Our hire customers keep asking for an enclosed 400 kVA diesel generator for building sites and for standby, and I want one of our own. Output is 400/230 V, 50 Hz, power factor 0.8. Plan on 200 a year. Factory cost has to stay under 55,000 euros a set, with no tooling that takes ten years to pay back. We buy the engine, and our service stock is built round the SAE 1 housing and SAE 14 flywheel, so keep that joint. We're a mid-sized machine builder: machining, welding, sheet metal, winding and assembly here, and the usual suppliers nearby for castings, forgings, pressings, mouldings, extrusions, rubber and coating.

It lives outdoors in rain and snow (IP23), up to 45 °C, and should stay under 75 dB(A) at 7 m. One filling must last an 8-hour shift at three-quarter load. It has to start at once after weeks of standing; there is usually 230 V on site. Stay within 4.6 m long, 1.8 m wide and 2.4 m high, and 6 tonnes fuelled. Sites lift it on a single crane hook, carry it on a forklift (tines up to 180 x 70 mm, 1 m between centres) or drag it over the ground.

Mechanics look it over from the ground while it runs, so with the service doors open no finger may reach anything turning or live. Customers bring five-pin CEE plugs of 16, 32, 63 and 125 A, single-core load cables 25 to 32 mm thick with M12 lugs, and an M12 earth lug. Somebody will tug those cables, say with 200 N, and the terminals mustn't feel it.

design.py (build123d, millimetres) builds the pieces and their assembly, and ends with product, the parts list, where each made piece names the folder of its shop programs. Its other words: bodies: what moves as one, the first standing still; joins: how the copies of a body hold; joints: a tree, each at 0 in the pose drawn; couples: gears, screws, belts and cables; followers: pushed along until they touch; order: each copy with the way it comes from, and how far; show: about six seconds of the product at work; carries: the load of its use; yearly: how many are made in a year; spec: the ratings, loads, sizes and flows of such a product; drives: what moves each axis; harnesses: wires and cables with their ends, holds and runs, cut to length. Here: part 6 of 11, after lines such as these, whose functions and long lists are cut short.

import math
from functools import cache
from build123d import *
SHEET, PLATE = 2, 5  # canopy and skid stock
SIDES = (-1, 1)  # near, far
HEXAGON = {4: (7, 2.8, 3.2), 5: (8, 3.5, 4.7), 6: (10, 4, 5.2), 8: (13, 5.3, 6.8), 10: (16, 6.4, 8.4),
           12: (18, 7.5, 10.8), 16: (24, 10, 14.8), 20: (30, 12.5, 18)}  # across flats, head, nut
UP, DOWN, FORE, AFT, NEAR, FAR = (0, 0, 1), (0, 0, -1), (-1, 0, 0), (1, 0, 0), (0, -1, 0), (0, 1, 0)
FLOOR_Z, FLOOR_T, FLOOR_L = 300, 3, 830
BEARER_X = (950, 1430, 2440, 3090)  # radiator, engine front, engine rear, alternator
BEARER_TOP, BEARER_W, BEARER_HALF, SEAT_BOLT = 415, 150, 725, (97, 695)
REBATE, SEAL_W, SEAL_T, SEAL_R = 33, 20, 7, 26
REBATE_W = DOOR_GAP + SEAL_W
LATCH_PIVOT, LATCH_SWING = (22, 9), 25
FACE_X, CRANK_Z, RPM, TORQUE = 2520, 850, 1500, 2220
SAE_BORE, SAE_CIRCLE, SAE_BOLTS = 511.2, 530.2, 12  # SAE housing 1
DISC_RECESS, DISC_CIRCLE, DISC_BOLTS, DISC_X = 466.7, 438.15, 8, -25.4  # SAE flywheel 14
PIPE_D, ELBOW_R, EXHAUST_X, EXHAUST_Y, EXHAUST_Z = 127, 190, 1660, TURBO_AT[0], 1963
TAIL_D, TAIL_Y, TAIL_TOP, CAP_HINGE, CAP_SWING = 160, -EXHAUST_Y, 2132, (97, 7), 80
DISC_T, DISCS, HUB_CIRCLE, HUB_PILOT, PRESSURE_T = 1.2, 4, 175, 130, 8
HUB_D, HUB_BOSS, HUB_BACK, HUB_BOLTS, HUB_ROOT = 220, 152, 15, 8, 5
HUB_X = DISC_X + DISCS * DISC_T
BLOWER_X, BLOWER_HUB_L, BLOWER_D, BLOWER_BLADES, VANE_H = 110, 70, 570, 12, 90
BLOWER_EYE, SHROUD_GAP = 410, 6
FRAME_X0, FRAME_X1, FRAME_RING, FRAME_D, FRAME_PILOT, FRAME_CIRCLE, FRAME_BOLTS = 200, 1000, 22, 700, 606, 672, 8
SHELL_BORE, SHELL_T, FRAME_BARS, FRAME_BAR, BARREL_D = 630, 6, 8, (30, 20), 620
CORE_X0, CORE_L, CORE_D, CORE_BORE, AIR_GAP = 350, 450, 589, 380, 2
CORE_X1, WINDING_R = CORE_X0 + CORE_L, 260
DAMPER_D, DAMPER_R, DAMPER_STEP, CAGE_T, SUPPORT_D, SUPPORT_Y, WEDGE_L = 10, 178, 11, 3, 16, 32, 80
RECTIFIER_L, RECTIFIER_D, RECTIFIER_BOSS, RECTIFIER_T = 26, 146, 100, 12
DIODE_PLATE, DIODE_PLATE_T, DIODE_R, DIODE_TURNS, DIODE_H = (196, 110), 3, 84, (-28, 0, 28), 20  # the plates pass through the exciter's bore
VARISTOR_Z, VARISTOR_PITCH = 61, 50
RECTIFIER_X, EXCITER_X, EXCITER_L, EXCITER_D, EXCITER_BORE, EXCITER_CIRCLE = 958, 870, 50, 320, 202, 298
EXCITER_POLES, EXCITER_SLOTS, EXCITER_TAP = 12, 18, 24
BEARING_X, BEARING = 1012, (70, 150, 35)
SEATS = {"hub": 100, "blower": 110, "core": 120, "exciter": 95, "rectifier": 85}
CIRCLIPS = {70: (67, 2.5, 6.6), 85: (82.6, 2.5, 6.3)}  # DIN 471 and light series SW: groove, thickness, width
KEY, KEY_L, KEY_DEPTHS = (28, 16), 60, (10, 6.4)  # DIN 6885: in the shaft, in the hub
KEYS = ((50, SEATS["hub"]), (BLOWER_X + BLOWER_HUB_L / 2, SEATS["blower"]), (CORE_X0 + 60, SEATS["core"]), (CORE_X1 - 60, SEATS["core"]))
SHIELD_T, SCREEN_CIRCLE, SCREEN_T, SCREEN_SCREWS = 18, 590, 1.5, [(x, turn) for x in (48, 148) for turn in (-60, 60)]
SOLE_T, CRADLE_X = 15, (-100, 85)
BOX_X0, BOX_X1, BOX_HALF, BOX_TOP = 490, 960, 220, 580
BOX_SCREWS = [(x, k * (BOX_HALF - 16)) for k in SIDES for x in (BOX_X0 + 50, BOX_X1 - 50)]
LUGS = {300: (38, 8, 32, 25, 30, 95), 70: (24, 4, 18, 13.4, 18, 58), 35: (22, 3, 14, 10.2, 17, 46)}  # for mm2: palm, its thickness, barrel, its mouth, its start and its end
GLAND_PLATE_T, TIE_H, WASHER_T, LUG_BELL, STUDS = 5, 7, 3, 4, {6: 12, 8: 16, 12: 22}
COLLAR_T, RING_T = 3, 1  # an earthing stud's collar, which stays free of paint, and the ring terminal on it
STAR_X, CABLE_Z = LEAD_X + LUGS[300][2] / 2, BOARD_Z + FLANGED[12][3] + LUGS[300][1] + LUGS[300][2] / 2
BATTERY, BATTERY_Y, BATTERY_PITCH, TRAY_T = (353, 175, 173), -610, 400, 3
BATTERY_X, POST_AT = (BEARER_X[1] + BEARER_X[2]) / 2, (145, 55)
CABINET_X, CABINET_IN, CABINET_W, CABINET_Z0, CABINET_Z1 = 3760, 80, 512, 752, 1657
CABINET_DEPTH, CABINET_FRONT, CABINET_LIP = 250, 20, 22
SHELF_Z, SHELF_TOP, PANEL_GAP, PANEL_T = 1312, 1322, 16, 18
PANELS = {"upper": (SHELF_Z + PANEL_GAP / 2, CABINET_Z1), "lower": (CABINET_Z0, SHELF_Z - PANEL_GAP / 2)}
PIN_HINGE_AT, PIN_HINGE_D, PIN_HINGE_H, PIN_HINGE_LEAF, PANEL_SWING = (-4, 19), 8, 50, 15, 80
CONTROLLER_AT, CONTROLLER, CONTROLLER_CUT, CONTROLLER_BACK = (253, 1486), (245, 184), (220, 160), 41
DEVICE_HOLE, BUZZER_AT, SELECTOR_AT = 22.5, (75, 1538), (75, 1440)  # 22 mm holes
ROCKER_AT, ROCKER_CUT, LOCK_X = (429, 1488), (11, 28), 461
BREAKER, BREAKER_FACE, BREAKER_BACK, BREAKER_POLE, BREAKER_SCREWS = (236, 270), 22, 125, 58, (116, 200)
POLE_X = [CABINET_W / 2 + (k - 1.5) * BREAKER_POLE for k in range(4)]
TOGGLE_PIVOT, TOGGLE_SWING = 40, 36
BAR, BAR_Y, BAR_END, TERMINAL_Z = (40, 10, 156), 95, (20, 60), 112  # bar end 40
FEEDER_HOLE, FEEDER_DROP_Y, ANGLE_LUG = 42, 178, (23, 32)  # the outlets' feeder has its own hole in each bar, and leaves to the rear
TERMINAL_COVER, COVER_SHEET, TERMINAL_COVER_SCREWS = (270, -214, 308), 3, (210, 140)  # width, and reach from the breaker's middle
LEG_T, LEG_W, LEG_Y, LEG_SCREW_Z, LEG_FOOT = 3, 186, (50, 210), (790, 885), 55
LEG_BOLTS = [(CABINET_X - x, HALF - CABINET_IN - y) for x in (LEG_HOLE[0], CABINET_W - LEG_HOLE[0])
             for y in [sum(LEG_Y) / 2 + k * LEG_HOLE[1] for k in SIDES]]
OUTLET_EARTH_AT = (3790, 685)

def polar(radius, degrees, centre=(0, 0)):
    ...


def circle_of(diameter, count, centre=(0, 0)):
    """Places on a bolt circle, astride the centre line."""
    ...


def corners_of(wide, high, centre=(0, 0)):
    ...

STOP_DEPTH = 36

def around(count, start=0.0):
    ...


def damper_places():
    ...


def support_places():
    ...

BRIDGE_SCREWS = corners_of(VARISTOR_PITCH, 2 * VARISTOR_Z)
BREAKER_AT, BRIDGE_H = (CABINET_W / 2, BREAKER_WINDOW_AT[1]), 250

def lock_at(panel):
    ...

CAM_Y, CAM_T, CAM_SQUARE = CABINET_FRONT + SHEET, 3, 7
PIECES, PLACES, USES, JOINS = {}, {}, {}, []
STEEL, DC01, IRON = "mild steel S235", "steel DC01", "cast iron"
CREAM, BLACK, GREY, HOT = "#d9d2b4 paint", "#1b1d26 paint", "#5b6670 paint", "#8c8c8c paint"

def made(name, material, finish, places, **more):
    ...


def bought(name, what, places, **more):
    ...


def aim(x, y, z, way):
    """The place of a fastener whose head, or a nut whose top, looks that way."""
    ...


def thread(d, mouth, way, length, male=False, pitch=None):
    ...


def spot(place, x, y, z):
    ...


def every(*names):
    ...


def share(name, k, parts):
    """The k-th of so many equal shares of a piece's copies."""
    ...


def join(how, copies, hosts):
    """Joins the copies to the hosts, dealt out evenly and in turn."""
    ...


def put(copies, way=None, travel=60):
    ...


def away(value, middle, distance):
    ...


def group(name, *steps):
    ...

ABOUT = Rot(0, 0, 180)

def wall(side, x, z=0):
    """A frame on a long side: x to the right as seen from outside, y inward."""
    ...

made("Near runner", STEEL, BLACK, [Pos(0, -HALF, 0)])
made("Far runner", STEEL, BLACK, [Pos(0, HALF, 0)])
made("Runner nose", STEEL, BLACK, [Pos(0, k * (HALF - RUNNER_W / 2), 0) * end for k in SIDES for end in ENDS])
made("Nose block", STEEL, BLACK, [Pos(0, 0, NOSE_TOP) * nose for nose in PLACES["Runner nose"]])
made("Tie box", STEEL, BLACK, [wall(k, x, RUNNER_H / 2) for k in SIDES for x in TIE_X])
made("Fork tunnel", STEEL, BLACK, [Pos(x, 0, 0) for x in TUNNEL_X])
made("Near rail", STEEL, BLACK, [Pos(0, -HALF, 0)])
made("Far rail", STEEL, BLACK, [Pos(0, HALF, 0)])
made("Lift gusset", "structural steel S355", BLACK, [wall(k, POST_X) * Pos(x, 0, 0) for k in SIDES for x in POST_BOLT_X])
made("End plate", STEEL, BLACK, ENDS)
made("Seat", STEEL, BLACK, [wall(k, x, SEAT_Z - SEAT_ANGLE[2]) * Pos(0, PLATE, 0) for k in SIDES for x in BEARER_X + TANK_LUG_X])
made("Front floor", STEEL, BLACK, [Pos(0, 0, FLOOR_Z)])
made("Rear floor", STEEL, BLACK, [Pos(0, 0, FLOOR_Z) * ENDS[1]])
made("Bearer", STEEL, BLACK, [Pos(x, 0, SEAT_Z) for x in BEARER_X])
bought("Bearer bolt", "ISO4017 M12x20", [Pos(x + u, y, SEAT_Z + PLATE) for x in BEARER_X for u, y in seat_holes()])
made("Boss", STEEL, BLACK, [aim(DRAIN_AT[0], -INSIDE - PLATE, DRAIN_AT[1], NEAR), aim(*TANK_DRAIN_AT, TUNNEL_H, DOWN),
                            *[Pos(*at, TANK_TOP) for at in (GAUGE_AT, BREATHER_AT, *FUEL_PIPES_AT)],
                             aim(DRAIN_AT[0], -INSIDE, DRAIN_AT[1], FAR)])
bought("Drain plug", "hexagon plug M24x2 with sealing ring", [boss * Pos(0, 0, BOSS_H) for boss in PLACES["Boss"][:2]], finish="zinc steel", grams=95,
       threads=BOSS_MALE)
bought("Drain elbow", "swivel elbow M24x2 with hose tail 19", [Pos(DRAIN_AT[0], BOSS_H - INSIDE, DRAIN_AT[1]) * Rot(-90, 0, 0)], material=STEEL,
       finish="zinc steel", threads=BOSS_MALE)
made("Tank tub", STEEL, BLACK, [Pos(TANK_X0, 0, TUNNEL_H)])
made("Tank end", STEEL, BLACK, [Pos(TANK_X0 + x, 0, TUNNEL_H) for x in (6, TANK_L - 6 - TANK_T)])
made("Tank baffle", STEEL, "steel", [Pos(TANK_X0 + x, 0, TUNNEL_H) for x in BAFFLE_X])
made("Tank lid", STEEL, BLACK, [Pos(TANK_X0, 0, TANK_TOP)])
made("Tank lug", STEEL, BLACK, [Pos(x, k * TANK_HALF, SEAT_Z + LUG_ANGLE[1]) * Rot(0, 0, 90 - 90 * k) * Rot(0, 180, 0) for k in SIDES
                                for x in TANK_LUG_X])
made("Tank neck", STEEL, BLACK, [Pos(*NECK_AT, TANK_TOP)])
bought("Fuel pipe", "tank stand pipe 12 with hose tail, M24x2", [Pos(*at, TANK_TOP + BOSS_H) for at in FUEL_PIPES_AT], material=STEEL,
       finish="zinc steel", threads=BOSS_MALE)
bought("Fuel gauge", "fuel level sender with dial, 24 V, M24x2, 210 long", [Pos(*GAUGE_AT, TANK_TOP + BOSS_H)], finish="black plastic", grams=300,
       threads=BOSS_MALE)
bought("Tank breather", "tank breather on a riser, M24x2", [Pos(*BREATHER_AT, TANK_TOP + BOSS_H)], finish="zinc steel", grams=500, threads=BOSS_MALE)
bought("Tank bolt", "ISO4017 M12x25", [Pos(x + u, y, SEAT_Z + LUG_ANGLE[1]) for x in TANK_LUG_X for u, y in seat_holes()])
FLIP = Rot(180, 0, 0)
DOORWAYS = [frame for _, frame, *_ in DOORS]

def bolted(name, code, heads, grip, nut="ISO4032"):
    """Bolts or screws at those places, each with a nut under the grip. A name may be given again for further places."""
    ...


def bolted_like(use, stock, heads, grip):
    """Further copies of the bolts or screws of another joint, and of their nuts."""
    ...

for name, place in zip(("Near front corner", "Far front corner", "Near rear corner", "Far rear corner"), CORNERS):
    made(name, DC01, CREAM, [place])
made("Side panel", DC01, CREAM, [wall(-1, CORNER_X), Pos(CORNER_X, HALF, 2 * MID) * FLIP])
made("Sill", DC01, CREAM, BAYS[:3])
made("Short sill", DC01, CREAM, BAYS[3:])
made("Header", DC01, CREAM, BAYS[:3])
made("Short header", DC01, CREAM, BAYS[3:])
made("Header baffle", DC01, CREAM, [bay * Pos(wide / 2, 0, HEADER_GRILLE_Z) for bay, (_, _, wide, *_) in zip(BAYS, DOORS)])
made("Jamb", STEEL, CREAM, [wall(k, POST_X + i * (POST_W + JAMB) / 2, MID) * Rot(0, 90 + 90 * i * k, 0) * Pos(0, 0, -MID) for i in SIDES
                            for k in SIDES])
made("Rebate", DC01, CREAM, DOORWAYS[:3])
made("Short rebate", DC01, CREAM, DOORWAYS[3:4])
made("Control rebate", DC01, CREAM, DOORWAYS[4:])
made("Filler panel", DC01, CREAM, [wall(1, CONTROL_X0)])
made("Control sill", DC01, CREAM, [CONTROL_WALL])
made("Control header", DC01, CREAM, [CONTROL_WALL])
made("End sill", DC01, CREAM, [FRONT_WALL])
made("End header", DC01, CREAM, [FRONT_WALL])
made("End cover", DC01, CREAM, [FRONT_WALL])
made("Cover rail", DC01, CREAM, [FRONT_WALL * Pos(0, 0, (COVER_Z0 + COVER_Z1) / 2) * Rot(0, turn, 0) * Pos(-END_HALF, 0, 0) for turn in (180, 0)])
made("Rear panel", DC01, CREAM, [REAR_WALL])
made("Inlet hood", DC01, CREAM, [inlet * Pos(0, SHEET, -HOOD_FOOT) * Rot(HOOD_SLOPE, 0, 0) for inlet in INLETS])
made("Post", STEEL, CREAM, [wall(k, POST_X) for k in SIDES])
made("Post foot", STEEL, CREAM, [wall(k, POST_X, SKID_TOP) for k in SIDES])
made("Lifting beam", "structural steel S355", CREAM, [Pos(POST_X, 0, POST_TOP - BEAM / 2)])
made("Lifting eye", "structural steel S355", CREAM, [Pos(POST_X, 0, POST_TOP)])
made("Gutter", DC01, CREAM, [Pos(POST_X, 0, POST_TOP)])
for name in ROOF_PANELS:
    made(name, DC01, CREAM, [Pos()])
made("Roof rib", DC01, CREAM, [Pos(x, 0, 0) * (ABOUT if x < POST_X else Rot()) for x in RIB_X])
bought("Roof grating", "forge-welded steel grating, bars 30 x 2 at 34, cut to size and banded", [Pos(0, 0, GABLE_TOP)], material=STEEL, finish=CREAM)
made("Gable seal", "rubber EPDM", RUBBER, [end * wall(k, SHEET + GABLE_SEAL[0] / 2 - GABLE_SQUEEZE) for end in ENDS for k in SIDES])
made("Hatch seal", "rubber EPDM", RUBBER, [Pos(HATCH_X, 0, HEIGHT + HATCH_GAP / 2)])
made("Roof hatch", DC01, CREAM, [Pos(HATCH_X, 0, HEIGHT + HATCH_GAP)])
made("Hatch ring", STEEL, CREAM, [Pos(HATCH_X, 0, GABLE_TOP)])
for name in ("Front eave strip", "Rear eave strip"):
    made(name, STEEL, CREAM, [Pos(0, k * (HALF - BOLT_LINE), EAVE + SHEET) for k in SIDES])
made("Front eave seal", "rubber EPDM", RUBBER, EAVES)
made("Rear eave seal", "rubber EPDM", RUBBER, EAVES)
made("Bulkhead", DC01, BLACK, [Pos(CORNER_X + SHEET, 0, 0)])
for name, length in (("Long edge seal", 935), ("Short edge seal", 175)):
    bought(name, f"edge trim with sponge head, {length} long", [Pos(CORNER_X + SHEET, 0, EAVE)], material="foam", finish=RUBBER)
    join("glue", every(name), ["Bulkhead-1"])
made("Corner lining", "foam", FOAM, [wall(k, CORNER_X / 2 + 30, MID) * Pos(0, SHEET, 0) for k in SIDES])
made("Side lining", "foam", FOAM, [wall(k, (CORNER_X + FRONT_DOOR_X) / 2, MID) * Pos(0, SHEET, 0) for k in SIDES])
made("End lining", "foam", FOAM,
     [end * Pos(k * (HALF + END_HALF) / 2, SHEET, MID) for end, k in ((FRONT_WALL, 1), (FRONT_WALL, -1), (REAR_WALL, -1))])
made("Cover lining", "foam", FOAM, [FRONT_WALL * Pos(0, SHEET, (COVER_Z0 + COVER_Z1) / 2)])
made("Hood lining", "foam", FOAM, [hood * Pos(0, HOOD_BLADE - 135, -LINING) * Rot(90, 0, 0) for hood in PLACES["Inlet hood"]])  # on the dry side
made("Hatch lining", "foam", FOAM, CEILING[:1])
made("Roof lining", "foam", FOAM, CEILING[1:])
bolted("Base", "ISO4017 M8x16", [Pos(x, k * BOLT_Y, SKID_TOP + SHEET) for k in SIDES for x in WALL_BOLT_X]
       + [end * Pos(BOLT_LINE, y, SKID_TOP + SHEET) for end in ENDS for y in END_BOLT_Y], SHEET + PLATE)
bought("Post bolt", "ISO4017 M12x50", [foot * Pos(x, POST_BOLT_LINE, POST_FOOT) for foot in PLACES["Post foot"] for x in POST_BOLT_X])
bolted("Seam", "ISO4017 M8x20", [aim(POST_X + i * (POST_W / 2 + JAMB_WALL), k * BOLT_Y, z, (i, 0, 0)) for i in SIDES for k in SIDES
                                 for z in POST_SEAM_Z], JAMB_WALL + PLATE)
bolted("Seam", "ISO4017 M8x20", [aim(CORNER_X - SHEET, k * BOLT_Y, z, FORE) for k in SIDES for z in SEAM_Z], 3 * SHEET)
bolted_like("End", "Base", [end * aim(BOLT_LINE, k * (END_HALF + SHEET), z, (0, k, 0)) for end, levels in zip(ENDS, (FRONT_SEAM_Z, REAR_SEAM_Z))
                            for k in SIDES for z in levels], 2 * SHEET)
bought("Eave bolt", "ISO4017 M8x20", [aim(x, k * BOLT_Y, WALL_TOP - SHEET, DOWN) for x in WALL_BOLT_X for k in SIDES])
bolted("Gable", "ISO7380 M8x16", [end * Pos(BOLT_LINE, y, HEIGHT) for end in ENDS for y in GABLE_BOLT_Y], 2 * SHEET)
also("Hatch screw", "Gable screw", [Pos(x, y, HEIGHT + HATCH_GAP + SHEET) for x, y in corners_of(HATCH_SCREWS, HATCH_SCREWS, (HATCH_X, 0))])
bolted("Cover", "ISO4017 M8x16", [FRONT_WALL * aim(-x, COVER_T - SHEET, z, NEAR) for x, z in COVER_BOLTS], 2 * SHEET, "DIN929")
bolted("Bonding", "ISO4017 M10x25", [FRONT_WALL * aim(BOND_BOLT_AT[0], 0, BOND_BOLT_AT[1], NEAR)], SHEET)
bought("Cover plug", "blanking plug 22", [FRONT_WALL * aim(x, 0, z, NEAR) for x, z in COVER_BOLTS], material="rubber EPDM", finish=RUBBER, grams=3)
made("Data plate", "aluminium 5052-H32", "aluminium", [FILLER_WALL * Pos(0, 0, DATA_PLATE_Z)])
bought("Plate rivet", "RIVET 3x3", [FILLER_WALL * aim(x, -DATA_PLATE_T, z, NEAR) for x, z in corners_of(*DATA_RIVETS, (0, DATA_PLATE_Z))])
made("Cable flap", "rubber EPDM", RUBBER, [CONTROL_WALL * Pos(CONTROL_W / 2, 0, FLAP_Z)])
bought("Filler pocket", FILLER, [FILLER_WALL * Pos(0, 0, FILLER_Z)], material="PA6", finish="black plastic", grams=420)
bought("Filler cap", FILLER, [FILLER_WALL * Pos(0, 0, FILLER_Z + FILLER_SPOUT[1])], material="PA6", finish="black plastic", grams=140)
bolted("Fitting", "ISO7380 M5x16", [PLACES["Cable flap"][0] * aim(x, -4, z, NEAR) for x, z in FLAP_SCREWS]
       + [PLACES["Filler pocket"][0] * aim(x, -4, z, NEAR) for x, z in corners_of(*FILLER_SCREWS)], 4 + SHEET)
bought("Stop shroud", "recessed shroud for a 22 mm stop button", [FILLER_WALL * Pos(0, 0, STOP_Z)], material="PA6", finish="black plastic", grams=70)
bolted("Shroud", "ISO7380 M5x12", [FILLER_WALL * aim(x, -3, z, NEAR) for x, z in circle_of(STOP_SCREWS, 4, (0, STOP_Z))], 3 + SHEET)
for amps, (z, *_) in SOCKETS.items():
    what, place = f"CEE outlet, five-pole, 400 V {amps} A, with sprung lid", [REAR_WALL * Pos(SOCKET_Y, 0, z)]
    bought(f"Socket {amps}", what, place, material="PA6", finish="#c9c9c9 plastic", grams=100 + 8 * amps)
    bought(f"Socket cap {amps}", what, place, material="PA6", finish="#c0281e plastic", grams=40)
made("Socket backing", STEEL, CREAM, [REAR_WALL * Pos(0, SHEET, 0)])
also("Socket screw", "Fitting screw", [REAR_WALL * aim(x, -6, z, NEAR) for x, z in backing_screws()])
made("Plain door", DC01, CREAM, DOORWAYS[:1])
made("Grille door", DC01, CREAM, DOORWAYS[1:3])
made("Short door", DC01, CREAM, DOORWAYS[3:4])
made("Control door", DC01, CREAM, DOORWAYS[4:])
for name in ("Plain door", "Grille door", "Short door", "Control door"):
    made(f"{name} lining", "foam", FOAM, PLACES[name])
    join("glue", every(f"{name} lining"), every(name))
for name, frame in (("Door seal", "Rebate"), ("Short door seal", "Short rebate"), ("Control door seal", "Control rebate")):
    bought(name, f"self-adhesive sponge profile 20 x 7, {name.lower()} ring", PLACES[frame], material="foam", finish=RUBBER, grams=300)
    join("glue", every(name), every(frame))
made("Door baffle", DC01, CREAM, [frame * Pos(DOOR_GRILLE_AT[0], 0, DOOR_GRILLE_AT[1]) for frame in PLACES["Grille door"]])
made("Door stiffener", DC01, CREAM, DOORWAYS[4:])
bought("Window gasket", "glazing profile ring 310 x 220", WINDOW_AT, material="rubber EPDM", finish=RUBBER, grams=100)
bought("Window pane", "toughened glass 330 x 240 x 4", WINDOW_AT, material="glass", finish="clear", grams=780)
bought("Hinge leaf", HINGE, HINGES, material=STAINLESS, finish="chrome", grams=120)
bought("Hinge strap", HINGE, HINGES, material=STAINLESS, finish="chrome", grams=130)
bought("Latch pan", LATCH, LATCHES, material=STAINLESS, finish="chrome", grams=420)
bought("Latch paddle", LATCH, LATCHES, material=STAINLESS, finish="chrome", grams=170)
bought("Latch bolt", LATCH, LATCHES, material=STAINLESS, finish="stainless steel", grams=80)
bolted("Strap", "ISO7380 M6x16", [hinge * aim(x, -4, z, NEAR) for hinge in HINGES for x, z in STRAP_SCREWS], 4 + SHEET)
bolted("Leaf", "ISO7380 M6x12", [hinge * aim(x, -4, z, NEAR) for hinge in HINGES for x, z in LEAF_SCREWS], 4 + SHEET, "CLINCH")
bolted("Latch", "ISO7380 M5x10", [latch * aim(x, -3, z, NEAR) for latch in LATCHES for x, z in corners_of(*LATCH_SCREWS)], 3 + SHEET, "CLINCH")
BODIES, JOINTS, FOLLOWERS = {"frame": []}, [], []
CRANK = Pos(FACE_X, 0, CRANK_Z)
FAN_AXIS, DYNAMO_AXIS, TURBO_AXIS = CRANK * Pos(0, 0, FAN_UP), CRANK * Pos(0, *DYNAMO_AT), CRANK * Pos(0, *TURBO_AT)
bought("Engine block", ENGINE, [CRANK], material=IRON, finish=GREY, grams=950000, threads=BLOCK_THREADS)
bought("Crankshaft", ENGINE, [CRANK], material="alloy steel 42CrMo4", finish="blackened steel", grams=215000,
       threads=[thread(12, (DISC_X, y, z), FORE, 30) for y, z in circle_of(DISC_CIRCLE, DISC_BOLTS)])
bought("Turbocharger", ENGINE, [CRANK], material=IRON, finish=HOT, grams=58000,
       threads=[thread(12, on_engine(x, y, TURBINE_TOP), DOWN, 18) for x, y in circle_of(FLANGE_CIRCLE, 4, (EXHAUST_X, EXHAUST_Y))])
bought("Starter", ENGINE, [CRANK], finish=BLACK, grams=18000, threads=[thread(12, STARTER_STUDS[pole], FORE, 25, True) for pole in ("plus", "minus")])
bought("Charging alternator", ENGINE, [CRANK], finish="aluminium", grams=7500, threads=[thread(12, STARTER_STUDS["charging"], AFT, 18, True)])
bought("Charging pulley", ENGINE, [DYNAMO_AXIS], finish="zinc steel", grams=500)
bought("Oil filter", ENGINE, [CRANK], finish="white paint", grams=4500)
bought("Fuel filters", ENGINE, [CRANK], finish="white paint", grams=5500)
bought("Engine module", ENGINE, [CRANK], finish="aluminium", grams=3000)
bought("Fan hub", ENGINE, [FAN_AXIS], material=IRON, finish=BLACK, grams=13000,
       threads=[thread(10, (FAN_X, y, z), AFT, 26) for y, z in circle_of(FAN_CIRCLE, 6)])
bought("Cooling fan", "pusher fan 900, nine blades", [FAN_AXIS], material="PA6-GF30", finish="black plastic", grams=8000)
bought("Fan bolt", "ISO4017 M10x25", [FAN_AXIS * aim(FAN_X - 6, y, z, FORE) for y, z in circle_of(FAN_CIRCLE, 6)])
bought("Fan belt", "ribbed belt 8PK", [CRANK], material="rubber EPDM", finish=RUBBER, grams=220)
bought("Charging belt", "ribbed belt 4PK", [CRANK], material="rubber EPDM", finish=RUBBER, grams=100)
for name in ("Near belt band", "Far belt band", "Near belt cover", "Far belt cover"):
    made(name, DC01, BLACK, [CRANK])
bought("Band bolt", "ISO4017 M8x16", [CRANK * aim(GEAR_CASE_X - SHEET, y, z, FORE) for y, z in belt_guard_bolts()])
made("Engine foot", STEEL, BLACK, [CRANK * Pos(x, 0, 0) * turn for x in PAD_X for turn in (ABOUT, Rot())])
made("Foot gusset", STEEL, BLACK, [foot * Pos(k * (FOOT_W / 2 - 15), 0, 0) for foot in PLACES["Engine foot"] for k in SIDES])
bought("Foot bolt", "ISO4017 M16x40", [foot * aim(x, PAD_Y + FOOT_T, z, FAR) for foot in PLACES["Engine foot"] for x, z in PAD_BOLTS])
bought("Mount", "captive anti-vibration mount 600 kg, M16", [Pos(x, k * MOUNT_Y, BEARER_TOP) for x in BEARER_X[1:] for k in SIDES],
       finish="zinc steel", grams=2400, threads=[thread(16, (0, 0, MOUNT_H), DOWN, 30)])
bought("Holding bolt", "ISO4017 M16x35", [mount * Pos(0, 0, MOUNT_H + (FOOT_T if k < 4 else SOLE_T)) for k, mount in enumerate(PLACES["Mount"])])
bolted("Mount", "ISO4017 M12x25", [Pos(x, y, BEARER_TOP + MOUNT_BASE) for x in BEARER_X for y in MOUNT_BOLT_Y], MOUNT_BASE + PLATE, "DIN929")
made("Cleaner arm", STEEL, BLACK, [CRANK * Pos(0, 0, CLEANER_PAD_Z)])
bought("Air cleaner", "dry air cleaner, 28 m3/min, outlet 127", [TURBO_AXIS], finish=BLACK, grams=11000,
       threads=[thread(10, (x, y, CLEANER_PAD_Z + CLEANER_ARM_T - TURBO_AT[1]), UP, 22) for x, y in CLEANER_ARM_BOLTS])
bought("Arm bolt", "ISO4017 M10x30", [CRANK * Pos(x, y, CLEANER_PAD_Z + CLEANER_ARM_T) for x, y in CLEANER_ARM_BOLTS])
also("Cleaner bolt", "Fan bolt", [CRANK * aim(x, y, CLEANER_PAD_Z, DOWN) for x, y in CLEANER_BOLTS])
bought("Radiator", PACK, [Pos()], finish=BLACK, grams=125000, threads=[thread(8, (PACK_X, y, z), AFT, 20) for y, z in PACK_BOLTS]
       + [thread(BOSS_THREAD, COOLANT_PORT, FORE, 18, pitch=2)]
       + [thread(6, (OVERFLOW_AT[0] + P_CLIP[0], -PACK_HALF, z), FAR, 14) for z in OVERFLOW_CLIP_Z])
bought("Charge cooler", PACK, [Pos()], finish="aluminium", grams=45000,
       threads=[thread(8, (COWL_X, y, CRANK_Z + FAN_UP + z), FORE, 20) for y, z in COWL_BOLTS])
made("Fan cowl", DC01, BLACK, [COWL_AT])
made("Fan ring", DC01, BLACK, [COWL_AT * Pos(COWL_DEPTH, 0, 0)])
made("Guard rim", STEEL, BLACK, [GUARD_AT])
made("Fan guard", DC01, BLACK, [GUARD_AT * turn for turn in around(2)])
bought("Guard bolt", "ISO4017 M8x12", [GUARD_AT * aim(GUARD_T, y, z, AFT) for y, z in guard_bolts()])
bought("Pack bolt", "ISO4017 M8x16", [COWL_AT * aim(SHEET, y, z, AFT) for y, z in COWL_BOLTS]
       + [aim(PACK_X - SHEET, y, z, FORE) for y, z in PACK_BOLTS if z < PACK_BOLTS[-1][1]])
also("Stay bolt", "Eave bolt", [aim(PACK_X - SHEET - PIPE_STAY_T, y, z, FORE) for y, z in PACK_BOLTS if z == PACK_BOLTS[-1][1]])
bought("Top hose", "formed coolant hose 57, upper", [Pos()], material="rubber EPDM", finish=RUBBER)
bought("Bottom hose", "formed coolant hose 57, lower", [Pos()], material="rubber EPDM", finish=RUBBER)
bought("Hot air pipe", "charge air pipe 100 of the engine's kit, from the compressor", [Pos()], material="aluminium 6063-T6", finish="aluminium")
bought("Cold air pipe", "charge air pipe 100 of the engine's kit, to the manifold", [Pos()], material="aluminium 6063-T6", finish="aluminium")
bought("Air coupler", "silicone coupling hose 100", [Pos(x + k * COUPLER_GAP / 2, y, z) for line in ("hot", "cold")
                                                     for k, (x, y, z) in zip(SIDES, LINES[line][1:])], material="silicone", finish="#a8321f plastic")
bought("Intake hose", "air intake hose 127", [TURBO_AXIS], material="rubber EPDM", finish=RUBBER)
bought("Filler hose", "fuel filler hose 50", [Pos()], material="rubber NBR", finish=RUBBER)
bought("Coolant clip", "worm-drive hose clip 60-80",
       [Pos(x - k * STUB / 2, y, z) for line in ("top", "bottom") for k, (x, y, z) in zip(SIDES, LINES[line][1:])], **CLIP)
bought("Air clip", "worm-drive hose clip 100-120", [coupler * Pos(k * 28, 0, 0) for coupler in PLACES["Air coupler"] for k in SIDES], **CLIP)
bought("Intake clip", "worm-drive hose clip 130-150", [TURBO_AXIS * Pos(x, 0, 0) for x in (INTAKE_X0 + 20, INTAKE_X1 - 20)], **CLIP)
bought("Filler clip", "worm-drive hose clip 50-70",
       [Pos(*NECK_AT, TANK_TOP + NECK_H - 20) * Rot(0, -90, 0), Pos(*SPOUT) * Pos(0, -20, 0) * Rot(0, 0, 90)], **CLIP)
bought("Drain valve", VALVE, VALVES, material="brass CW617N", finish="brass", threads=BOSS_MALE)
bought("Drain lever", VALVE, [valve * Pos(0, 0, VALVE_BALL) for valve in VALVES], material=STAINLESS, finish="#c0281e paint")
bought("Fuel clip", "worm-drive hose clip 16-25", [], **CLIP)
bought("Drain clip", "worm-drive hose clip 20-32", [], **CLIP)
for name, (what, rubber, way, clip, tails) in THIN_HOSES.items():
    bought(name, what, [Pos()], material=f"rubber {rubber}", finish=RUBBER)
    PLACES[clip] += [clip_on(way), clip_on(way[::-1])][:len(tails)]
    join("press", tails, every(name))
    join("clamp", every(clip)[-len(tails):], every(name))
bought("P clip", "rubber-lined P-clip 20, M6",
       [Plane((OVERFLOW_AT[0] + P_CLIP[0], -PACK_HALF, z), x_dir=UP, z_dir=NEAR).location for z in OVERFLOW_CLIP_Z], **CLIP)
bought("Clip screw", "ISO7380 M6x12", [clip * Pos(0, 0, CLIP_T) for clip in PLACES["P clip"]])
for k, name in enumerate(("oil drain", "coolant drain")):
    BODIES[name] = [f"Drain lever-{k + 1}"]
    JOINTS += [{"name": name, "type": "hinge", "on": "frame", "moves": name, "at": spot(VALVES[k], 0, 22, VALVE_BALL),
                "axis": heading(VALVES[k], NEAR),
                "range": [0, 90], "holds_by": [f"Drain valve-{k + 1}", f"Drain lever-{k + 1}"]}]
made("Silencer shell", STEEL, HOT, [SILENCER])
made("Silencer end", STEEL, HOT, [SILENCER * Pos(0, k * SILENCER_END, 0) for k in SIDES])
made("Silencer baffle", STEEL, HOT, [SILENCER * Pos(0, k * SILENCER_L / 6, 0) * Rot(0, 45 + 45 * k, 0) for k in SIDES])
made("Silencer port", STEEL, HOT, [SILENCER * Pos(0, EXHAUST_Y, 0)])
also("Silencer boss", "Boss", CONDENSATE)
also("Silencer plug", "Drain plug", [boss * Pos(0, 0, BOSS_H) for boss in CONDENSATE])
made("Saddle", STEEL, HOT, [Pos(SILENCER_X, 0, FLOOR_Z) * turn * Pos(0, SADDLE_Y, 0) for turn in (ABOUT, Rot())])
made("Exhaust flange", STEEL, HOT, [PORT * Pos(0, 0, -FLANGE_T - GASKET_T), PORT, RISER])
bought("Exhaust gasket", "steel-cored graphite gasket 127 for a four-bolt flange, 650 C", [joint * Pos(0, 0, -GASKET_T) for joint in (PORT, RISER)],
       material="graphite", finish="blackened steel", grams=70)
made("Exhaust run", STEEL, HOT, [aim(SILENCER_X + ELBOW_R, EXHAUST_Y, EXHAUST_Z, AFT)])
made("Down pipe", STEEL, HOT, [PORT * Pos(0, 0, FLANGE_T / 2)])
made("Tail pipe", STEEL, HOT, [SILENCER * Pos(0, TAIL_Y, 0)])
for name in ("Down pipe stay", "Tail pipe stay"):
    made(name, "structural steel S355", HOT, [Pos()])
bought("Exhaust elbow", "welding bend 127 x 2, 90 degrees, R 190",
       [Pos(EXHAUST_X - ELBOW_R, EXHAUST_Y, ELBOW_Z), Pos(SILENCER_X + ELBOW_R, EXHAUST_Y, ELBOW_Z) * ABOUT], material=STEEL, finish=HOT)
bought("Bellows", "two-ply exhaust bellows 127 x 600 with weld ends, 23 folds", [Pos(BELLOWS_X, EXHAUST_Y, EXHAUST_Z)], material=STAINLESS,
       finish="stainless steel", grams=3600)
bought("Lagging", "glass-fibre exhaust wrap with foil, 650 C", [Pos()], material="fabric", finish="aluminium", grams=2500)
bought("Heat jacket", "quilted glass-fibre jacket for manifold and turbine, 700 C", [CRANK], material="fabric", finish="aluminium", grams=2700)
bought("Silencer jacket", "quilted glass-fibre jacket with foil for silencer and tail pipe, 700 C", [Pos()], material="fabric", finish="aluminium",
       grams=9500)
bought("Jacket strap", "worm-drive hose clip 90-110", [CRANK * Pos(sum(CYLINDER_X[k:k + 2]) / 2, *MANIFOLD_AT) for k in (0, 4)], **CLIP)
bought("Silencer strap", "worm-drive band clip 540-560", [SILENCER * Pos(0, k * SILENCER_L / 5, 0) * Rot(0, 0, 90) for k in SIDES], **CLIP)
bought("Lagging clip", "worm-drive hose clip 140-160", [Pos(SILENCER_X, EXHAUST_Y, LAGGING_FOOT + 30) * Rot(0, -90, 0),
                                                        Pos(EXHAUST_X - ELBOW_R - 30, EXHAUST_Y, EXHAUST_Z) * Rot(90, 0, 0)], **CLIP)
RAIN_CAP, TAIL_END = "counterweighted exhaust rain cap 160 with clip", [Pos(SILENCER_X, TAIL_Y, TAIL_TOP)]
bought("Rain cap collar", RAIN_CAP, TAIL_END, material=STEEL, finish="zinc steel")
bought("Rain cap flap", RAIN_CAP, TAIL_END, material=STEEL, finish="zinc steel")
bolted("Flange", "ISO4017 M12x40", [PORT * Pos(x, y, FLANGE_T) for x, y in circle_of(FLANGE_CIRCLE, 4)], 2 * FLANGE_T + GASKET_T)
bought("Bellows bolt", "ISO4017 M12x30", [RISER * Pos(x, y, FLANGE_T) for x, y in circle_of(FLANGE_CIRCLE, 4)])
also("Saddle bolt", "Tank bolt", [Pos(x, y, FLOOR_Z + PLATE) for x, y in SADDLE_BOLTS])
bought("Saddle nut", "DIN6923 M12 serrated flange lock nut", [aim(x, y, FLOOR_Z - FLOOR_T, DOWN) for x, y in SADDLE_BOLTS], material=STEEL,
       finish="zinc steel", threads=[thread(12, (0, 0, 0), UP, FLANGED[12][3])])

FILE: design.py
join("weld", every("Silencer end", "Silencer baffle", "Silencer port", "Tail pipe", "Saddle"), ["Silencer shell-1"])
join("weld", every("Silencer boss"), every("Silencer end"))
join("weld", every("Exhaust flange"), every("Silencer port", "Down pipe") + ["Exhaust elbow-1"])
join("weld", ["Exhaust elbow-1", "Exhaust run-1"], ["Bellows-1"])
join("weld", ["Exhaust run-1", "Down pipe-1"], ["Exhaust elbow-2"])
join("weld", every("Down pipe stay", "Tail pipe stay"), every("Down pipe", "Tail pipe"))
join("linked", ["Lagging-1"], ["Exhaust run-1"])  # tape wound on the pipe
join("clamp", every("Silencer strap"), ["Silencer jacket-1"])
join("clamp", every("Jacket strap"), ["Heat jacket-1"])
join("clamp", every("Lagging clip"), ["Lagging-1"])
join("clamp", ["Rain cap collar-1"], ["Tail pipe-1"])

# Alternator
LAMINATION, WINDING, VARNISH = "electrical steel M400-50A", "copper winding", "copper"
FOOT_AT, CORE_MIDDLE, BRIDGE = Pos(BEARER_X[3], 0, CRANK_Z), CRANK * Pos(CORE_X0 + CORE_L / 2, 0, 0), CRANK * Pos(RECTIFIER_X + RECTIFIER_L, 0, 0)
made("Shaft", "steel C45", "steel", [CRANK])
bought("Key", "parallel key DIN 6885 A 28 x 16 x 60", [CRANK * Pos(x, 0, seat / 2 - KEY_DEPTHS[0]) for x, seat in KEYS], material="steel C45",
       finish="steel")
made("Drive hub", "ductile iron", "blackened steel", [CRANK])
made("Coupling disc", "spring steel", "blackened steel", [CRANK * Pos(DISC_X + k * DISC_T, 0, 0) for k in range(DISCS)])
made("Pressure plate", "structural steel S355", "zinc steel", [CRANK * Pos(DISC_X, 0, 0)])
made("Blower", "aluminium A356", "aluminium", [CRANK])
made("Rotor core", "electrical steel M800-65A", "steel", [CRANK])
made("Field coil", WINDING, VARNISH, [CORE_MIDDLE * turn for turn in around(4)])
made("Cage plate", "copper ETP", "copper", [CRANK * Pos(x, 0, 0) for x in (CORE_X0 - CAGE_T, CORE_X1)])
made("Damper bar", "copper ETP", "copper", [CORE_MIDDLE * Pos(0, y, z) for y, z in damper_places()])
made("Coil support", "steel C45", "#8a3b2a paint", [CORE_MIDDLE * Pos(0, y, z) for y, z in support_places()])
made("Coil wedge", "aluminium 6063-T6", "#8a3b2a paint", [CORE_MIDDLE * Pos(k * CORE_L / 4, 0, 0) * turn for k in SIDES for turn in around(4)])
made("Rectifier hub", "G10 laminate", "#9aa66b plastic", [BRIDGE * ABOUT])
made("Diode plate", "copper ETP", "tin", [BRIDGE * turn for turn in around(2)])
bought("Bridge screw", "ISO4762 M6x16", [BRIDGE * aim(DIODE_PLATE_T + 1, y, z, AFT) for y, z in BRIDGE_SCREWS])  # set with thread locker
for name, stud, plate in zip(("Forward diode", "Reverse diode"), ("cathode", "anode"), PLACES["Diode plate"]):
    bought(name, f"stud diode 70 A 1200 V, DO-5, {stud} on the stud",
           [plate * aim(0, *polar(DIODE_R, turn), FORE) for turn in DIODE_TURNS],
           material="copper", finish="chrome", grams=17, threads=[thread(6, (0, 0, 0), DOWN, 11, True)])
bought("Diode nut", "KEPS M6 nut with captive spring lock washer",
       [diode * Pos(0, 0, -DIODE_PLATE_T) * FLIP for diode in PLACES["Forward diode"] + PLACES["Reverse diode"]],
       material=STEEL, finish="zinc steel", threads=[thread(6, (0, 0, 0), UP, 1 + HEXAGON[6][2])])
bought("Varistor", "strap varistor 34 mm, 420 V", [plate * Pos(DIODE_PLATE_T, 0, VARISTOR_Z) for plate in PLACES["Diode plate"]],
       finish="#2456a6 plastic", grams=30)  # two, for balance
for name, d, x in (("Rectifier circlip", SEATS["rectifier"], RECTIFIER_X + RECTIFIER_L), ("Bearing circlip", BEARING[0], BEARING_X + BEARING[2])):
    bought(name, f"circlip for a shaft of {d}, {CIRCLIPS[d][1]} thick", [CRANK * Pos(x, 0, 0)], material="spring steel", finish="blackened steel",
           flexible=True)
made("Exciter rotor", LAMINATION, "steel", [CRANK])
made("Armature winding", WINDING, VARNISH, [CRANK])
made("Exciter stator", LAMINATION, "steel", [CRANK])
made("Exciter coil", WINDING, VARNISH, [CRANK * Pos(EXCITER_X + EXCITER_L / 2, 0, 0) * turn for turn in around(EXCITER_POLES)])
made("Stator core", LAMINATION, "steel", [CRANK])
made("Stator winding", WINDING, VARNISH, [CRANK])
made("Frame shell", STEEL, GREY, [CRANK])
made("Frame ring", STEEL, GREY, [CRANK * Pos(FRAME_X0 + FRAME_RING, 0, 0) * ABOUT, CRANK * Pos(FRAME_X1 - FRAME_RING, 0, 0)])
made("Frame bar", STEEL, GREY, [CRANK * turn for turn in around(FRAME_BARS, 180 / FRAME_BARS)])
made("Air baffle", DC01, GREY, [CRANK * Pos(BLOWER_X + VANE_H + SHROUD_GAP, 0, 0)])
made("Sole plate", STEEL, GREY, [FOOT_AT])
made("Cradle", STEEL, GREY, [FOOT_AT * Pos(x, 0, 0) for x in CRADLE_X])
made("Frame eye", STEEL, GREY, [CRANK * Pos(BOX_X0 - 75, 0, SHELL_BORE / 2 + SHELL_T)])
made("Adaptor", IRON, GREY, [CRANK])
made("End shield", IRON, GREY, [CRANK])
made("Outlet screen", DC01, BLACK, [CRANK * turn for turn in around(2, 90)])
made("Inlet screen", DC01, BLACK, [CRANK * Pos(FRAME_X1 + SHIELD_T, 0, 0)])
BALL_BEARING, RACE = "ball bearing 6314-2RS C3, sealed on both sides and greased for life", {"material": "bearing steel 100Cr6", "finish": "steel"}
bought("Bearing inner", BALL_BEARING, [CRANK * aim(BEARING_X, 0, 0, AFT)], **RACE)
bought("Bearing O-ring", "ORING 149x3.5", [CRANK * aim(BEARING_X + BEARING[2] / 2, 0, 0, AFT)], material="rubber NBR")  # keeps the floating ring from creeping
bought("Bearing outer", BALL_BEARING, [CRANK * aim(BEARING_X, 0, 0, AFT)], **RACE)
made("Box side", DC01, GREY, [CRANK * Pos(BOX_X0 + BOX_X1, 0, 0) * ABOUT])
made("Box outlet side", DC01, GREY, [CRANK])
made("Box end", DC01, GREY, [CRANK * Pos(BOX_X0, 0, 0)])
made("Box back", DC01, GREY, [CRANK * Pos(BOX_X1 - SHEET, 0, 0)])
made("Box lid", DC01, GREY, [CRANK * Pos(0, 0, BOX_TOP)])
bought("Box nut", "CLINCH M6", [CRANK * aim(x, y, BOX_TOP - SHEET, DOWN) for x, y in BOX_SCREWS])
bought("Box screw", "ISO7380 M6x12", [CRANK * Pos(x, y, BOX_TOP + SHEET) for x, y in BOX_SCREWS])
bought("Hub bolt", "ISO4017 M16x45", [CRANK * aim(DISC_X - PRESSURE_T, y, z, FORE) for y, z in circle_of(HUB_CIRCLE, HUB_BOLTS)])
bought("Disc bolt", "ISO4017 M12x25", [CRANK * aim(HUB_X, y, z, AFT) for y, z in circle_of(DISC_CIRCLE, DISC_BOLTS)])
bought("Housing bolt", "ISO4017 M10x35", [CRANK * aim(14, y, z, AFT) for y, z in circle_of(SAE_CIRCLE, SAE_BOLTS)])
bought("Frame bolt", "ISO4017 M12x40", [CRANK * aim(x, y, z, way) for x, way in ((FRAME_X0 - SHIELD_T, FORE), (FRAME_X1 + SHIELD_T, AFT))
                                        for y, z in circle_of(FRAME_CIRCLE, FRAME_BOLTS)])
bought("Exciter screw", "ISO4762 M8x70", [CRANK * aim(EXCITER_X, y, z, FORE) for y, z in circle_of(EXCITER_CIRCLE, 4)])
bought("Screen screw", "ISO7380 M6x12", [screen * Rot(turn, 0, 0) * Pos(x, 0, BARREL_D / 2 + SCREEN_T) for screen in PLACES["Outlet screen"]
                                         for x, turn in SCREEN_SCREWS]
       + [CRANK * aim(FRAME_X1 + SHIELD_T + SCREEN_T, y, z, AFT) for y, z in circle_of(SCREEN_CIRCLE, 4)])
join("press", every("Drive hub", "Blower", "Rotor core", "Rectifier hub", "Exciter rotor", "Bearing inner"), ["Shaft-1"])
join("snap", every("Rectifier circlip", "Bearing circlip"), ["Shaft-1"])
join("weld", every("Damper bar") * 2, every("Cage plate"))  # TIG, with the core under the press
join("glue", every("Field coil", "Coil support", "Cage plate"), ["Rotor core-1"])  # impregnating resin
join("glue", every("Coil wedge"), every("Field coil") * 2)
join("glue", every("Exciter coil"), ["Exciter stator-1"])
join("glue", every("Armature winding", "Stator winding"), every("Exciter rotor", "Stator core"))
join("weld", every("Frame ring", "Frame bar", "Cradle", "Frame eye", "Box side", "Box outlet side", "Box end", "Box back"), ["Frame shell-1"])
join("weld", every("Cradle"), ["Sole plate-1"])
join("weld", ["Air baffle-1"], ["Frame ring-1"])  # six tacks, after winding
join("weld", every("Frame bar"), ["Stator core-1"])
join("press", ["Bearing O-ring-1"], ["Bearing outer-1"])
join("press", every("Box nut"), every("Box side", "Box outlet side"))

# Batteries
TRAY_AT = Pos(BATTERY_X, BATTERY_Y, BEARER_TOP)
made("Battery tray", STEEL, BLACK, [TRAY_AT])
bought("Battery", "lead-acid starter battery 12 V 110 Ah 900 A", [TRAY_AT * Pos(k * BATTERY_PITCH / 2, 0, TRAY_T) for k in SIDES], material="PP",
       finish="black plastic", grams=26000)
made("Battery stop", STEEL, BLACK, [battery * Pos(k * (BATTERY[0] / 2 + 5.3), 0, 0) for battery in PLACES["Battery"] for k in SIDES])
made("Battery bar", STEEL, BLACK, [TRAY_AT * Pos(0, 0, TRAY_T + BATTERY[2])])
bolted_like("Tray", "Mount", [Pos(x, BATTERY_Y, BEARER_TOP + TRAY_T) for x in BEARER_X[1:3]], TRAY_T + PLATE)
bolted("Battery", "ISO4017 M8x200", [PLACES["Battery bar"][0] * Pos(k * BATTERY_PITCH, 0, 8) for k in (-1, 0, 1)], 8 + BATTERY[2] + TRAY_T)
join("weld", every("Battery stop"), ["Battery tray-1"])
join("weld", every("Tray nut"), ["Bearer-2", "Bearer-3"])

BODIES["rotor"] = every("Crankshaft", "Shaft", "Key", "Drive hub", "Coupling disc", "Pressure plate", "Hub bolt", "Disc bolt", "Blower", "Rotor core",
                        "Field coil", "Cage plate", "Damper bar", "Coil support",
                        "Coil wedge", "Rectifier hub", "Diode plate", "Bridge screw", "Forward diode", "Reverse diode", "Diode nut", "Varistor",
                        "Rectifier circlip", "Exciter rotor", "Armature winding", "Bearing inner", "Bearing circlip")
BODIES.update({"fan": every("Fan hub", "Cooling fan", "Fan bolt"), "charging pulley": every("Charging pulley"), "rain cap": every("Rain cap flap")})
JOINTS += [{"name": name, "type": "hinge", "on": "frame", "moves": body, "at": spot(axis, x, 0, 0), "axis": AFT}
           for name, body, axis, x in (("crankshaft", "rotor", CRANK, 0), ("fan", "fan", FAN_AXIS, -1310),
                                       ("charging pulley", "charging pulley", DYNAMO_AXIS, -1285))]
JOINTS += [{"name": "rain cap", "type": "hinge", "on": "frame", "moves": "rain cap", "at": spot(TAIL_END[0], CAP_HINGE[0], 0, CAP_HINGE[1]),
            "axis": FAR, "range": [0, CAP_SWING], "holds_by": "load"}]


def wound(copies):
    return {"put": list(copies), "in_place": "wound"}


def through_window(at):
    """Out of the adaptor by its nearest window."""
    turn = 60 * math.floor(math.degrees(math.atan2(at.Z - CRANK_Z, at.Y)) / 60) + 30
    return [(0, *(round(v) for v in polar(200, turn)))]


def over_rail(at):
    return [(0, away(at.Y, 0, 550), 0)]


def off_pipe(at):
    return [(0, away(at.Y, away(at.Y, 0, EXHAUST_Y), 80), 0), (0, 0, 300)]


def air_pipe_steps(k, pipe):
    steps = [put(pipe)]
    for n, way in ((2 * k, AFT), (2 * k + 1, FORE)):
        steps += [put(f"Air coupler-{n + 1}", way), put(share("Air clip", n, 4), way, 100)]
    return steps


def belt_guard_steps(side, way):
    name = f"{side.lower()} belt guard"
    return [group(name, put(f"{side} belt band-1"), put(f"{side} belt cover-1", FORE)), put(f"@{name}", way, 450)]


# Control cabinet
CABINET = wall(1, CABINET_X) * Pos(0, CABINET_IN, 0)


def on_cabinet(centre, y=0):
    return CABINET * Pos(centre[0], y, centre[1])


for name in ("Cabinet shell", "Breaker bridge", "Instrument door", "Breaker door"):
    made(name, DC01, CREAM, [CABINET])
for name, z in (("Cabinet top", CABINET_Z1), ("Cabinet shelf", SHELF_TOP), ("Cabinet floor", CABINET_Z0 + 20)):
    made(name, DC01, CREAM, [CABINET * Pos(0, 0, z)])
made("Feeder leg", STEEL, CREAM, [CABINET * Pos(0, sum(LEG_Y) / 2, 0)])
made("Cabinet leg", STEEL, CREAM, [CABINET * Pos(CABINET_W, sum(LEG_Y) / 2, 0) * ABOUT])
made("Leg brace", STEEL, CREAM, PLACES["Feeder leg"])
join("weld", every("Feeder leg", "Cabinet leg"), ["Leg brace-1"])
bolted("Cabinet", "ISO4017 M8x16", [CABINET * aim(x, y, z, way) for x, way in ((-LEG_T, FORE), (CABINET_W + LEG_T, AFT)) for y in LEG_Y
                                    for z in LEG_SCREW_Z], LEG_T + SHEET)

bolted_like("Leg", "Seam", [Pos(x, y, FLOOR_Z + LEG_T) for x, y in LEG_BOLTS], LEG_T + FLOOR_T)
PIN_HINGES = [CABINET * Pos(*PIN_HINGE_AT, z) for z0, z1 in PANELS.values() for z in (z0 + 75, z1 - 75)]
bought("Pin hinge foot", "weld-on pin hinge 50", PIN_HINGES, material=STEEL, finish=CREAM)
bought("Pin hinge top", "weld-on pin hinge 50", PIN_HINGES, material=STEEL, finish=CREAM)
bought("Hinge pin", "headed grooved pin 4 x 50", PIN_HINGES, material=STEEL, finish="zinc steel")
CONTROL_UNIT, NECK = "generator controller 8 to 35 V 5 W with display", [thread(22, (0, 0, 0), FAR, 16, True, 1.5)]
bought("Controller", CONTROL_UNIT, [on_cabinet(CONTROLLER_AT)], material="PC-ABS V0", finish="#26282c plastic", grams=750)
bought("Display", CONTROL_UNIT, [on_cabinet(CONTROLLER_AT)], material="PC", finish="#c9d6d4 plastic", grams=30)
bought("Controller clip", CONTROL_UNIT, [on_cabinet(CONTROLLER_AT) * Rot(0, turn, 0) * Pos(CONTROLLER_CUT[0] / 2 - 0.3, 0, k * 55)
                                         for turn in (0, 180) for k in SIDES], material="PA6", finish="black plastic", grams=6)
bought("Buzzer", "22 mm flashing buzzer 24 V 0.5 W", [on_cabinet(BUZZER_AT)], finish="#b0202a plastic", grams=25, threads=NECK)
SELECTOR, STOP, LOCK = "22 mm selector switch, two positions, 24 V 10 A", "22 mm emergency stop switch, twist to release, 1 NC and 1 NO, 24 V 10 A", "quarter-turn cam lock with key"
STOP_AT, LOCKS = PLACES["Stop shroud"][0] * Pos(0, STOP_DEPTH, 0), [on_cabinet(lock_at(panel)) for panel in PANELS]
bought("Selector body", SELECTOR, [on_cabinet(SELECTOR_AT)], finish="chrome", grams=60, threads=NECK)
bought("Selector knob", SELECTOR, [on_cabinet(SELECTOR_AT)], finish="black plastic", grams=8)
bought("Stop body", STOP, [STOP_AT], finish="black plastic", grams=60, threads=NECK)
bought("Stop button", STOP, [STOP_AT], finish="#c0281e plastic", grams=15)
bought("Lock body", LOCK, LOCKS, material="zinc", finish="black paint", grams=60, threads=NECK)
bought("Lock spindle", LOCK, LOCKS, material="zinc", finish="chrome", grams=35, threads=[thread(5, (0, CAM_Y + CAM_T, 0), NEAR, 12)])
bought("Lock cam", "cam 42 for a quarter-turn lock, square 7", LOCKS, material=STEEL, finish="zinc steel")
bought("Cam screw", "ISO7380 M5x10", [lock * aim(0, CAM_Y + CAM_T, 0, FAR) for lock in LOCKS])
bought("Device nut", "ring nut M22x1.5", [place * Pos(0, SHEET, 0) for place in (on_cabinet(BUZZER_AT), on_cabinet(SELECTOR_AT), *LOCKS)]
       + [STOP_AT * Pos(0, 3, 0)],
       finish="zinc steel", grams=8, threads=[thread(22, (0, 0, 0), FAR, 6, pitch=1.5)])
bought("Rocker switch", "snap-in rocker switch 11 x 28, lit, 250 V 16 A", [on_cabinet(ROCKER_AT)], material="PA6", finish="#8c1620 plastic", grams=8)
BREAKER_UNIT, BREAKER_PLACE = "moulded-case circuit breaker, four-pole, 400 V 630 A 36 kA, with voltage taps and 24 V shunt trip", on_cabinet(BREAKER_AT)
TOGGLE_AT = on_cabinet((POLE_X[1], BREAKER_AT[1]), TOGGLE_PIVOT)
bought("Breaker case", BREAKER_UNIT, [BREAKER_PLACE], material="BMC", finish="#d8dadc plastic", grams=9300,
       threads=[thread(12, (x - BREAKER_AT[0], BAR_Y, k * TERMINAL_Z), FAR, 22) for x in POLE_X for k in SIDES]
       + [thread(4, (x, BREAKER_FACE, z), FAR, 10) for x, z in corners_of(*TERMINAL_COVER_SCREWS)])
made("Terminal cover", "PC V0", "clear", [BREAKER_PLACE * Pos(0, BREAKER_FACE, 0)])
bought("Terminal cover screw", "ISO7380 M4x10",
       [BREAKER_PLACE * aim(x, BREAKER_FACE - COVER_SHEET, z, NEAR) for x, z in corners_of(*TERMINAL_COVER_SCREWS)])
bought("Breaker toggle", BREAKER_UNIT, [TOGGLE_AT], material="BMC", finish="#3a3d40 plastic", grams=100)
bought("Breaker screw", "ISO4762 M6x50", [BREAKER_PLACE * aim(x, BREAKER_BACK - 38, z, NEAR) for x, z in corners_of(*BREAKER_SCREWS)])
bought("Breaker nut", "ISO4032 M6", [BREAKER_PLACE * aim(x, BREAKER_BACK + LEG_T, z, FAR) for x, z in corners_of(*BREAKER_SCREWS)])
made("Terminal bar", "copper ETP", "tin", [on_cabinet((x, BREAKER_AT[1] - TERMINAL_Z), BAR_Y) * Rot(0, 180, 0) for x in POLE_X])
WASHER, WASHER_STEEL = "DIN6796 M12 conical spring lock washer, pressed flat", {"material": "spring steel", "finish": "zinc steel"}
bought("Terminal washer", WASHER, [CABINET * aim(x, BAR_Y - under, BREAKER_AT[1] + k * TERMINAL_Z, NEAR)
                                   for k, under in zip(SIDES, (BAR[1], LUGS[300][1])) for x in POLE_X], **WASHER_STEEL)
bought("Terminal screw", "ISO4762 M12x30", [washer * Pos(0, 0, WASHER_T) for washer in PLACES["Terminal washer"]])
bought("Feeder bolt", "ISO4017 M12x30", [bar * aim(0, -BAR[1], FEEDER_HOLE, NEAR) for bar in PLACES["Terminal bar"]])
join("weld", every("Cabinet top", "Cabinet shelf", "Cabinet floor", "Breaker bridge", "Pin hinge foot"), ["Cabinet shell-1"])
join("weld", every("Pin hinge top"), every("Instrument door", "Breaker door"))
join("press", every("Hinge pin"), every("Pin hinge foot"))
join("snap", ["Rocker switch-1"], ["Instrument door-1"])
join("snap", every("Cover plug"), ["End cover-1"])

CONTROL_OPEN = {"control latch": LATCH_SWING, "control door": 120}
BODIES.update({"upper door": every("Instrument door", "Controller", "Display", "Controller clip", "Buzzer", "Selector body",
                                   "Rocker switch") + share("Pin hinge top", 0, 2) + every("Device nut")[:3] + ["Lock body-1"],
               "lower door": ["Breaker door-1", "Lock body-2", "Device nut-4", *share("Pin hinge top", 1, 2)],
               "upper lock": ["Lock spindle-1", "Lock cam-1", "Cam screw-1"], "lower lock": ["Lock spindle-2", "Lock cam-2", "Cam screw-2"],
               "selector": ["Selector knob-1"], "breaker": ["Breaker toggle-1"], "stop button": ["Stop button-1"]})
for k, (panel, levels) in enumerate(PANELS.items()):
    JOINTS += [{"name": f"{panel} door", "type": "hinge", "on": "frame", "moves": f"{panel} door",
                "at": spot(CABINET, *PIN_HINGE_AT, sum(levels) / 2), "axis": DOWN,
                "range": [0, PANEL_SWING], "after": {**CONTROL_OPEN, f"{panel} lock": 90}, "holds_by": "hand"},
               {"name": f"{panel} lock", "type": "hinge", "on": f"{panel} door", "moves": f"{panel} lock", "at": spot(LOCKS[k], 0, 0, 0), "axis": FAR,
                "range": [0, 90], "holds_by": [f"Lock body-{k + 1}", f"Lock spindle-{k + 1}"]}]
JOINTS += [{"name": "selector", "type": "hinge", "on": "upper door", "moves": "selector", "at": spot(on_cabinet(SELECTOR_AT), 0, 0, 0), "axis": NEAR,
            "range": [0, 90], "holds_by": every("Selector body", "Selector knob")},
           {"name": "breaker", "type": "hinge", "on": "frame", "moves": "breaker", "at": spot(TOGGLE_AT, 0, 0, 0), "axis": AFT,
            "range": [0, TOGGLE_SWING], "holds_by": every("Breaker case", "Breaker toggle")},
           {"name": "stop button", "type": "slide", "on": "frame", "moves": "stop button", "at": spot(STOP_AT, 0, 0, 0), "axis": NEAR,
            "range": [0, 5], "holds_by": every("Stop body", "Stop button")}]


# Electrical parts
def seat(at, up, out):
    """A place on a face that looks `up`, with its x toward `out`."""
    return Plane(at, x_dir=out, z_dir=up).location


def lifted(places, height):
    return [place * Pos(0, 0, height) for place in places]


# Earth studs: size, place, the piece that each is welded to
STUD_FEET = {"neutral": (12, CRANK * seat((790, SHEET - BOX_HALF, CABLE_Z), FAR, AFT), "Box side-1"),
             "frame": (12, FOOT_AT * seat((CRADLE_X[1] + SOLE_T, 330, -280), AFT, FAR), "Cradle-2"),
             "skid for frame": (12, seat((3370, 440, FLOOR_Z), UP, FORE), "Rear floor-1"),
             "cabinet": (8, CABINET * seat((200, CABINET_DEPTH, 800), FAR, DOWN), "Cabinet shell-1"),
             "skid for cabinet": (8, seat((CABINET_X - 200, 400, FLOOR_Z), UP, FAR), "Rear floor-1"),
             "skid for outlets": (8, seat((*OUTLET_EARTH_AT, FLOOR_Z), UP, AFT), "Rear floor-1"),
             "cabinet wall": (6, CABINET * seat((SHEET, 110, 1490), AFT, NEAR), "Cabinet shell-1"),
             "instrument door": (6, CABINET * seat((110, SHEET, 1490), FAR, FORE), "Instrument door-1"),
             "breaker wall": (6, CABINET * seat((SHEET, 105, 1230), AFT, NEAR), "Cabinet shell-1"),
             "breaker door": (6, CABINET * seat((100, SHEET, 1230), FAR, FORE), "Breaker door-1"),
             "doorway": (6, DOORWAYS[4] * seat((REBATE_W - 9, REBATE + SHEET, 375), FAR, UP), "Control rebate-1"),
             "control door": (6, DOORWAYS[4] * seat((42, SHEET, 510), FAR, (1, 0, -4)), "Control door-1")}
BONDS = {name: (d, foot * Pos(0, 0, COLLAR_T), host) for name, (d, foot, host) in STUD_FEET.items()}
BOND_STUD = {}
for d, length in STUDS.items():
    names = [name for name, (size, *_) in BONDS.items() if size == d]
    bought(f"Stud M{d}", f"WELDSTUD M{d} with earthing collar, {length} long", [BONDS[name][1] for name in names], material=STEEL, finish="copper",
           threads=[thread(d, (0, 0, 0), UP, length, True)])
    BOND_STUD.update(zip(names, every(f"Stud M{d}")))
    join("weld", every(f"Stud M{d}"), [BONDS[name][2] for name in names])
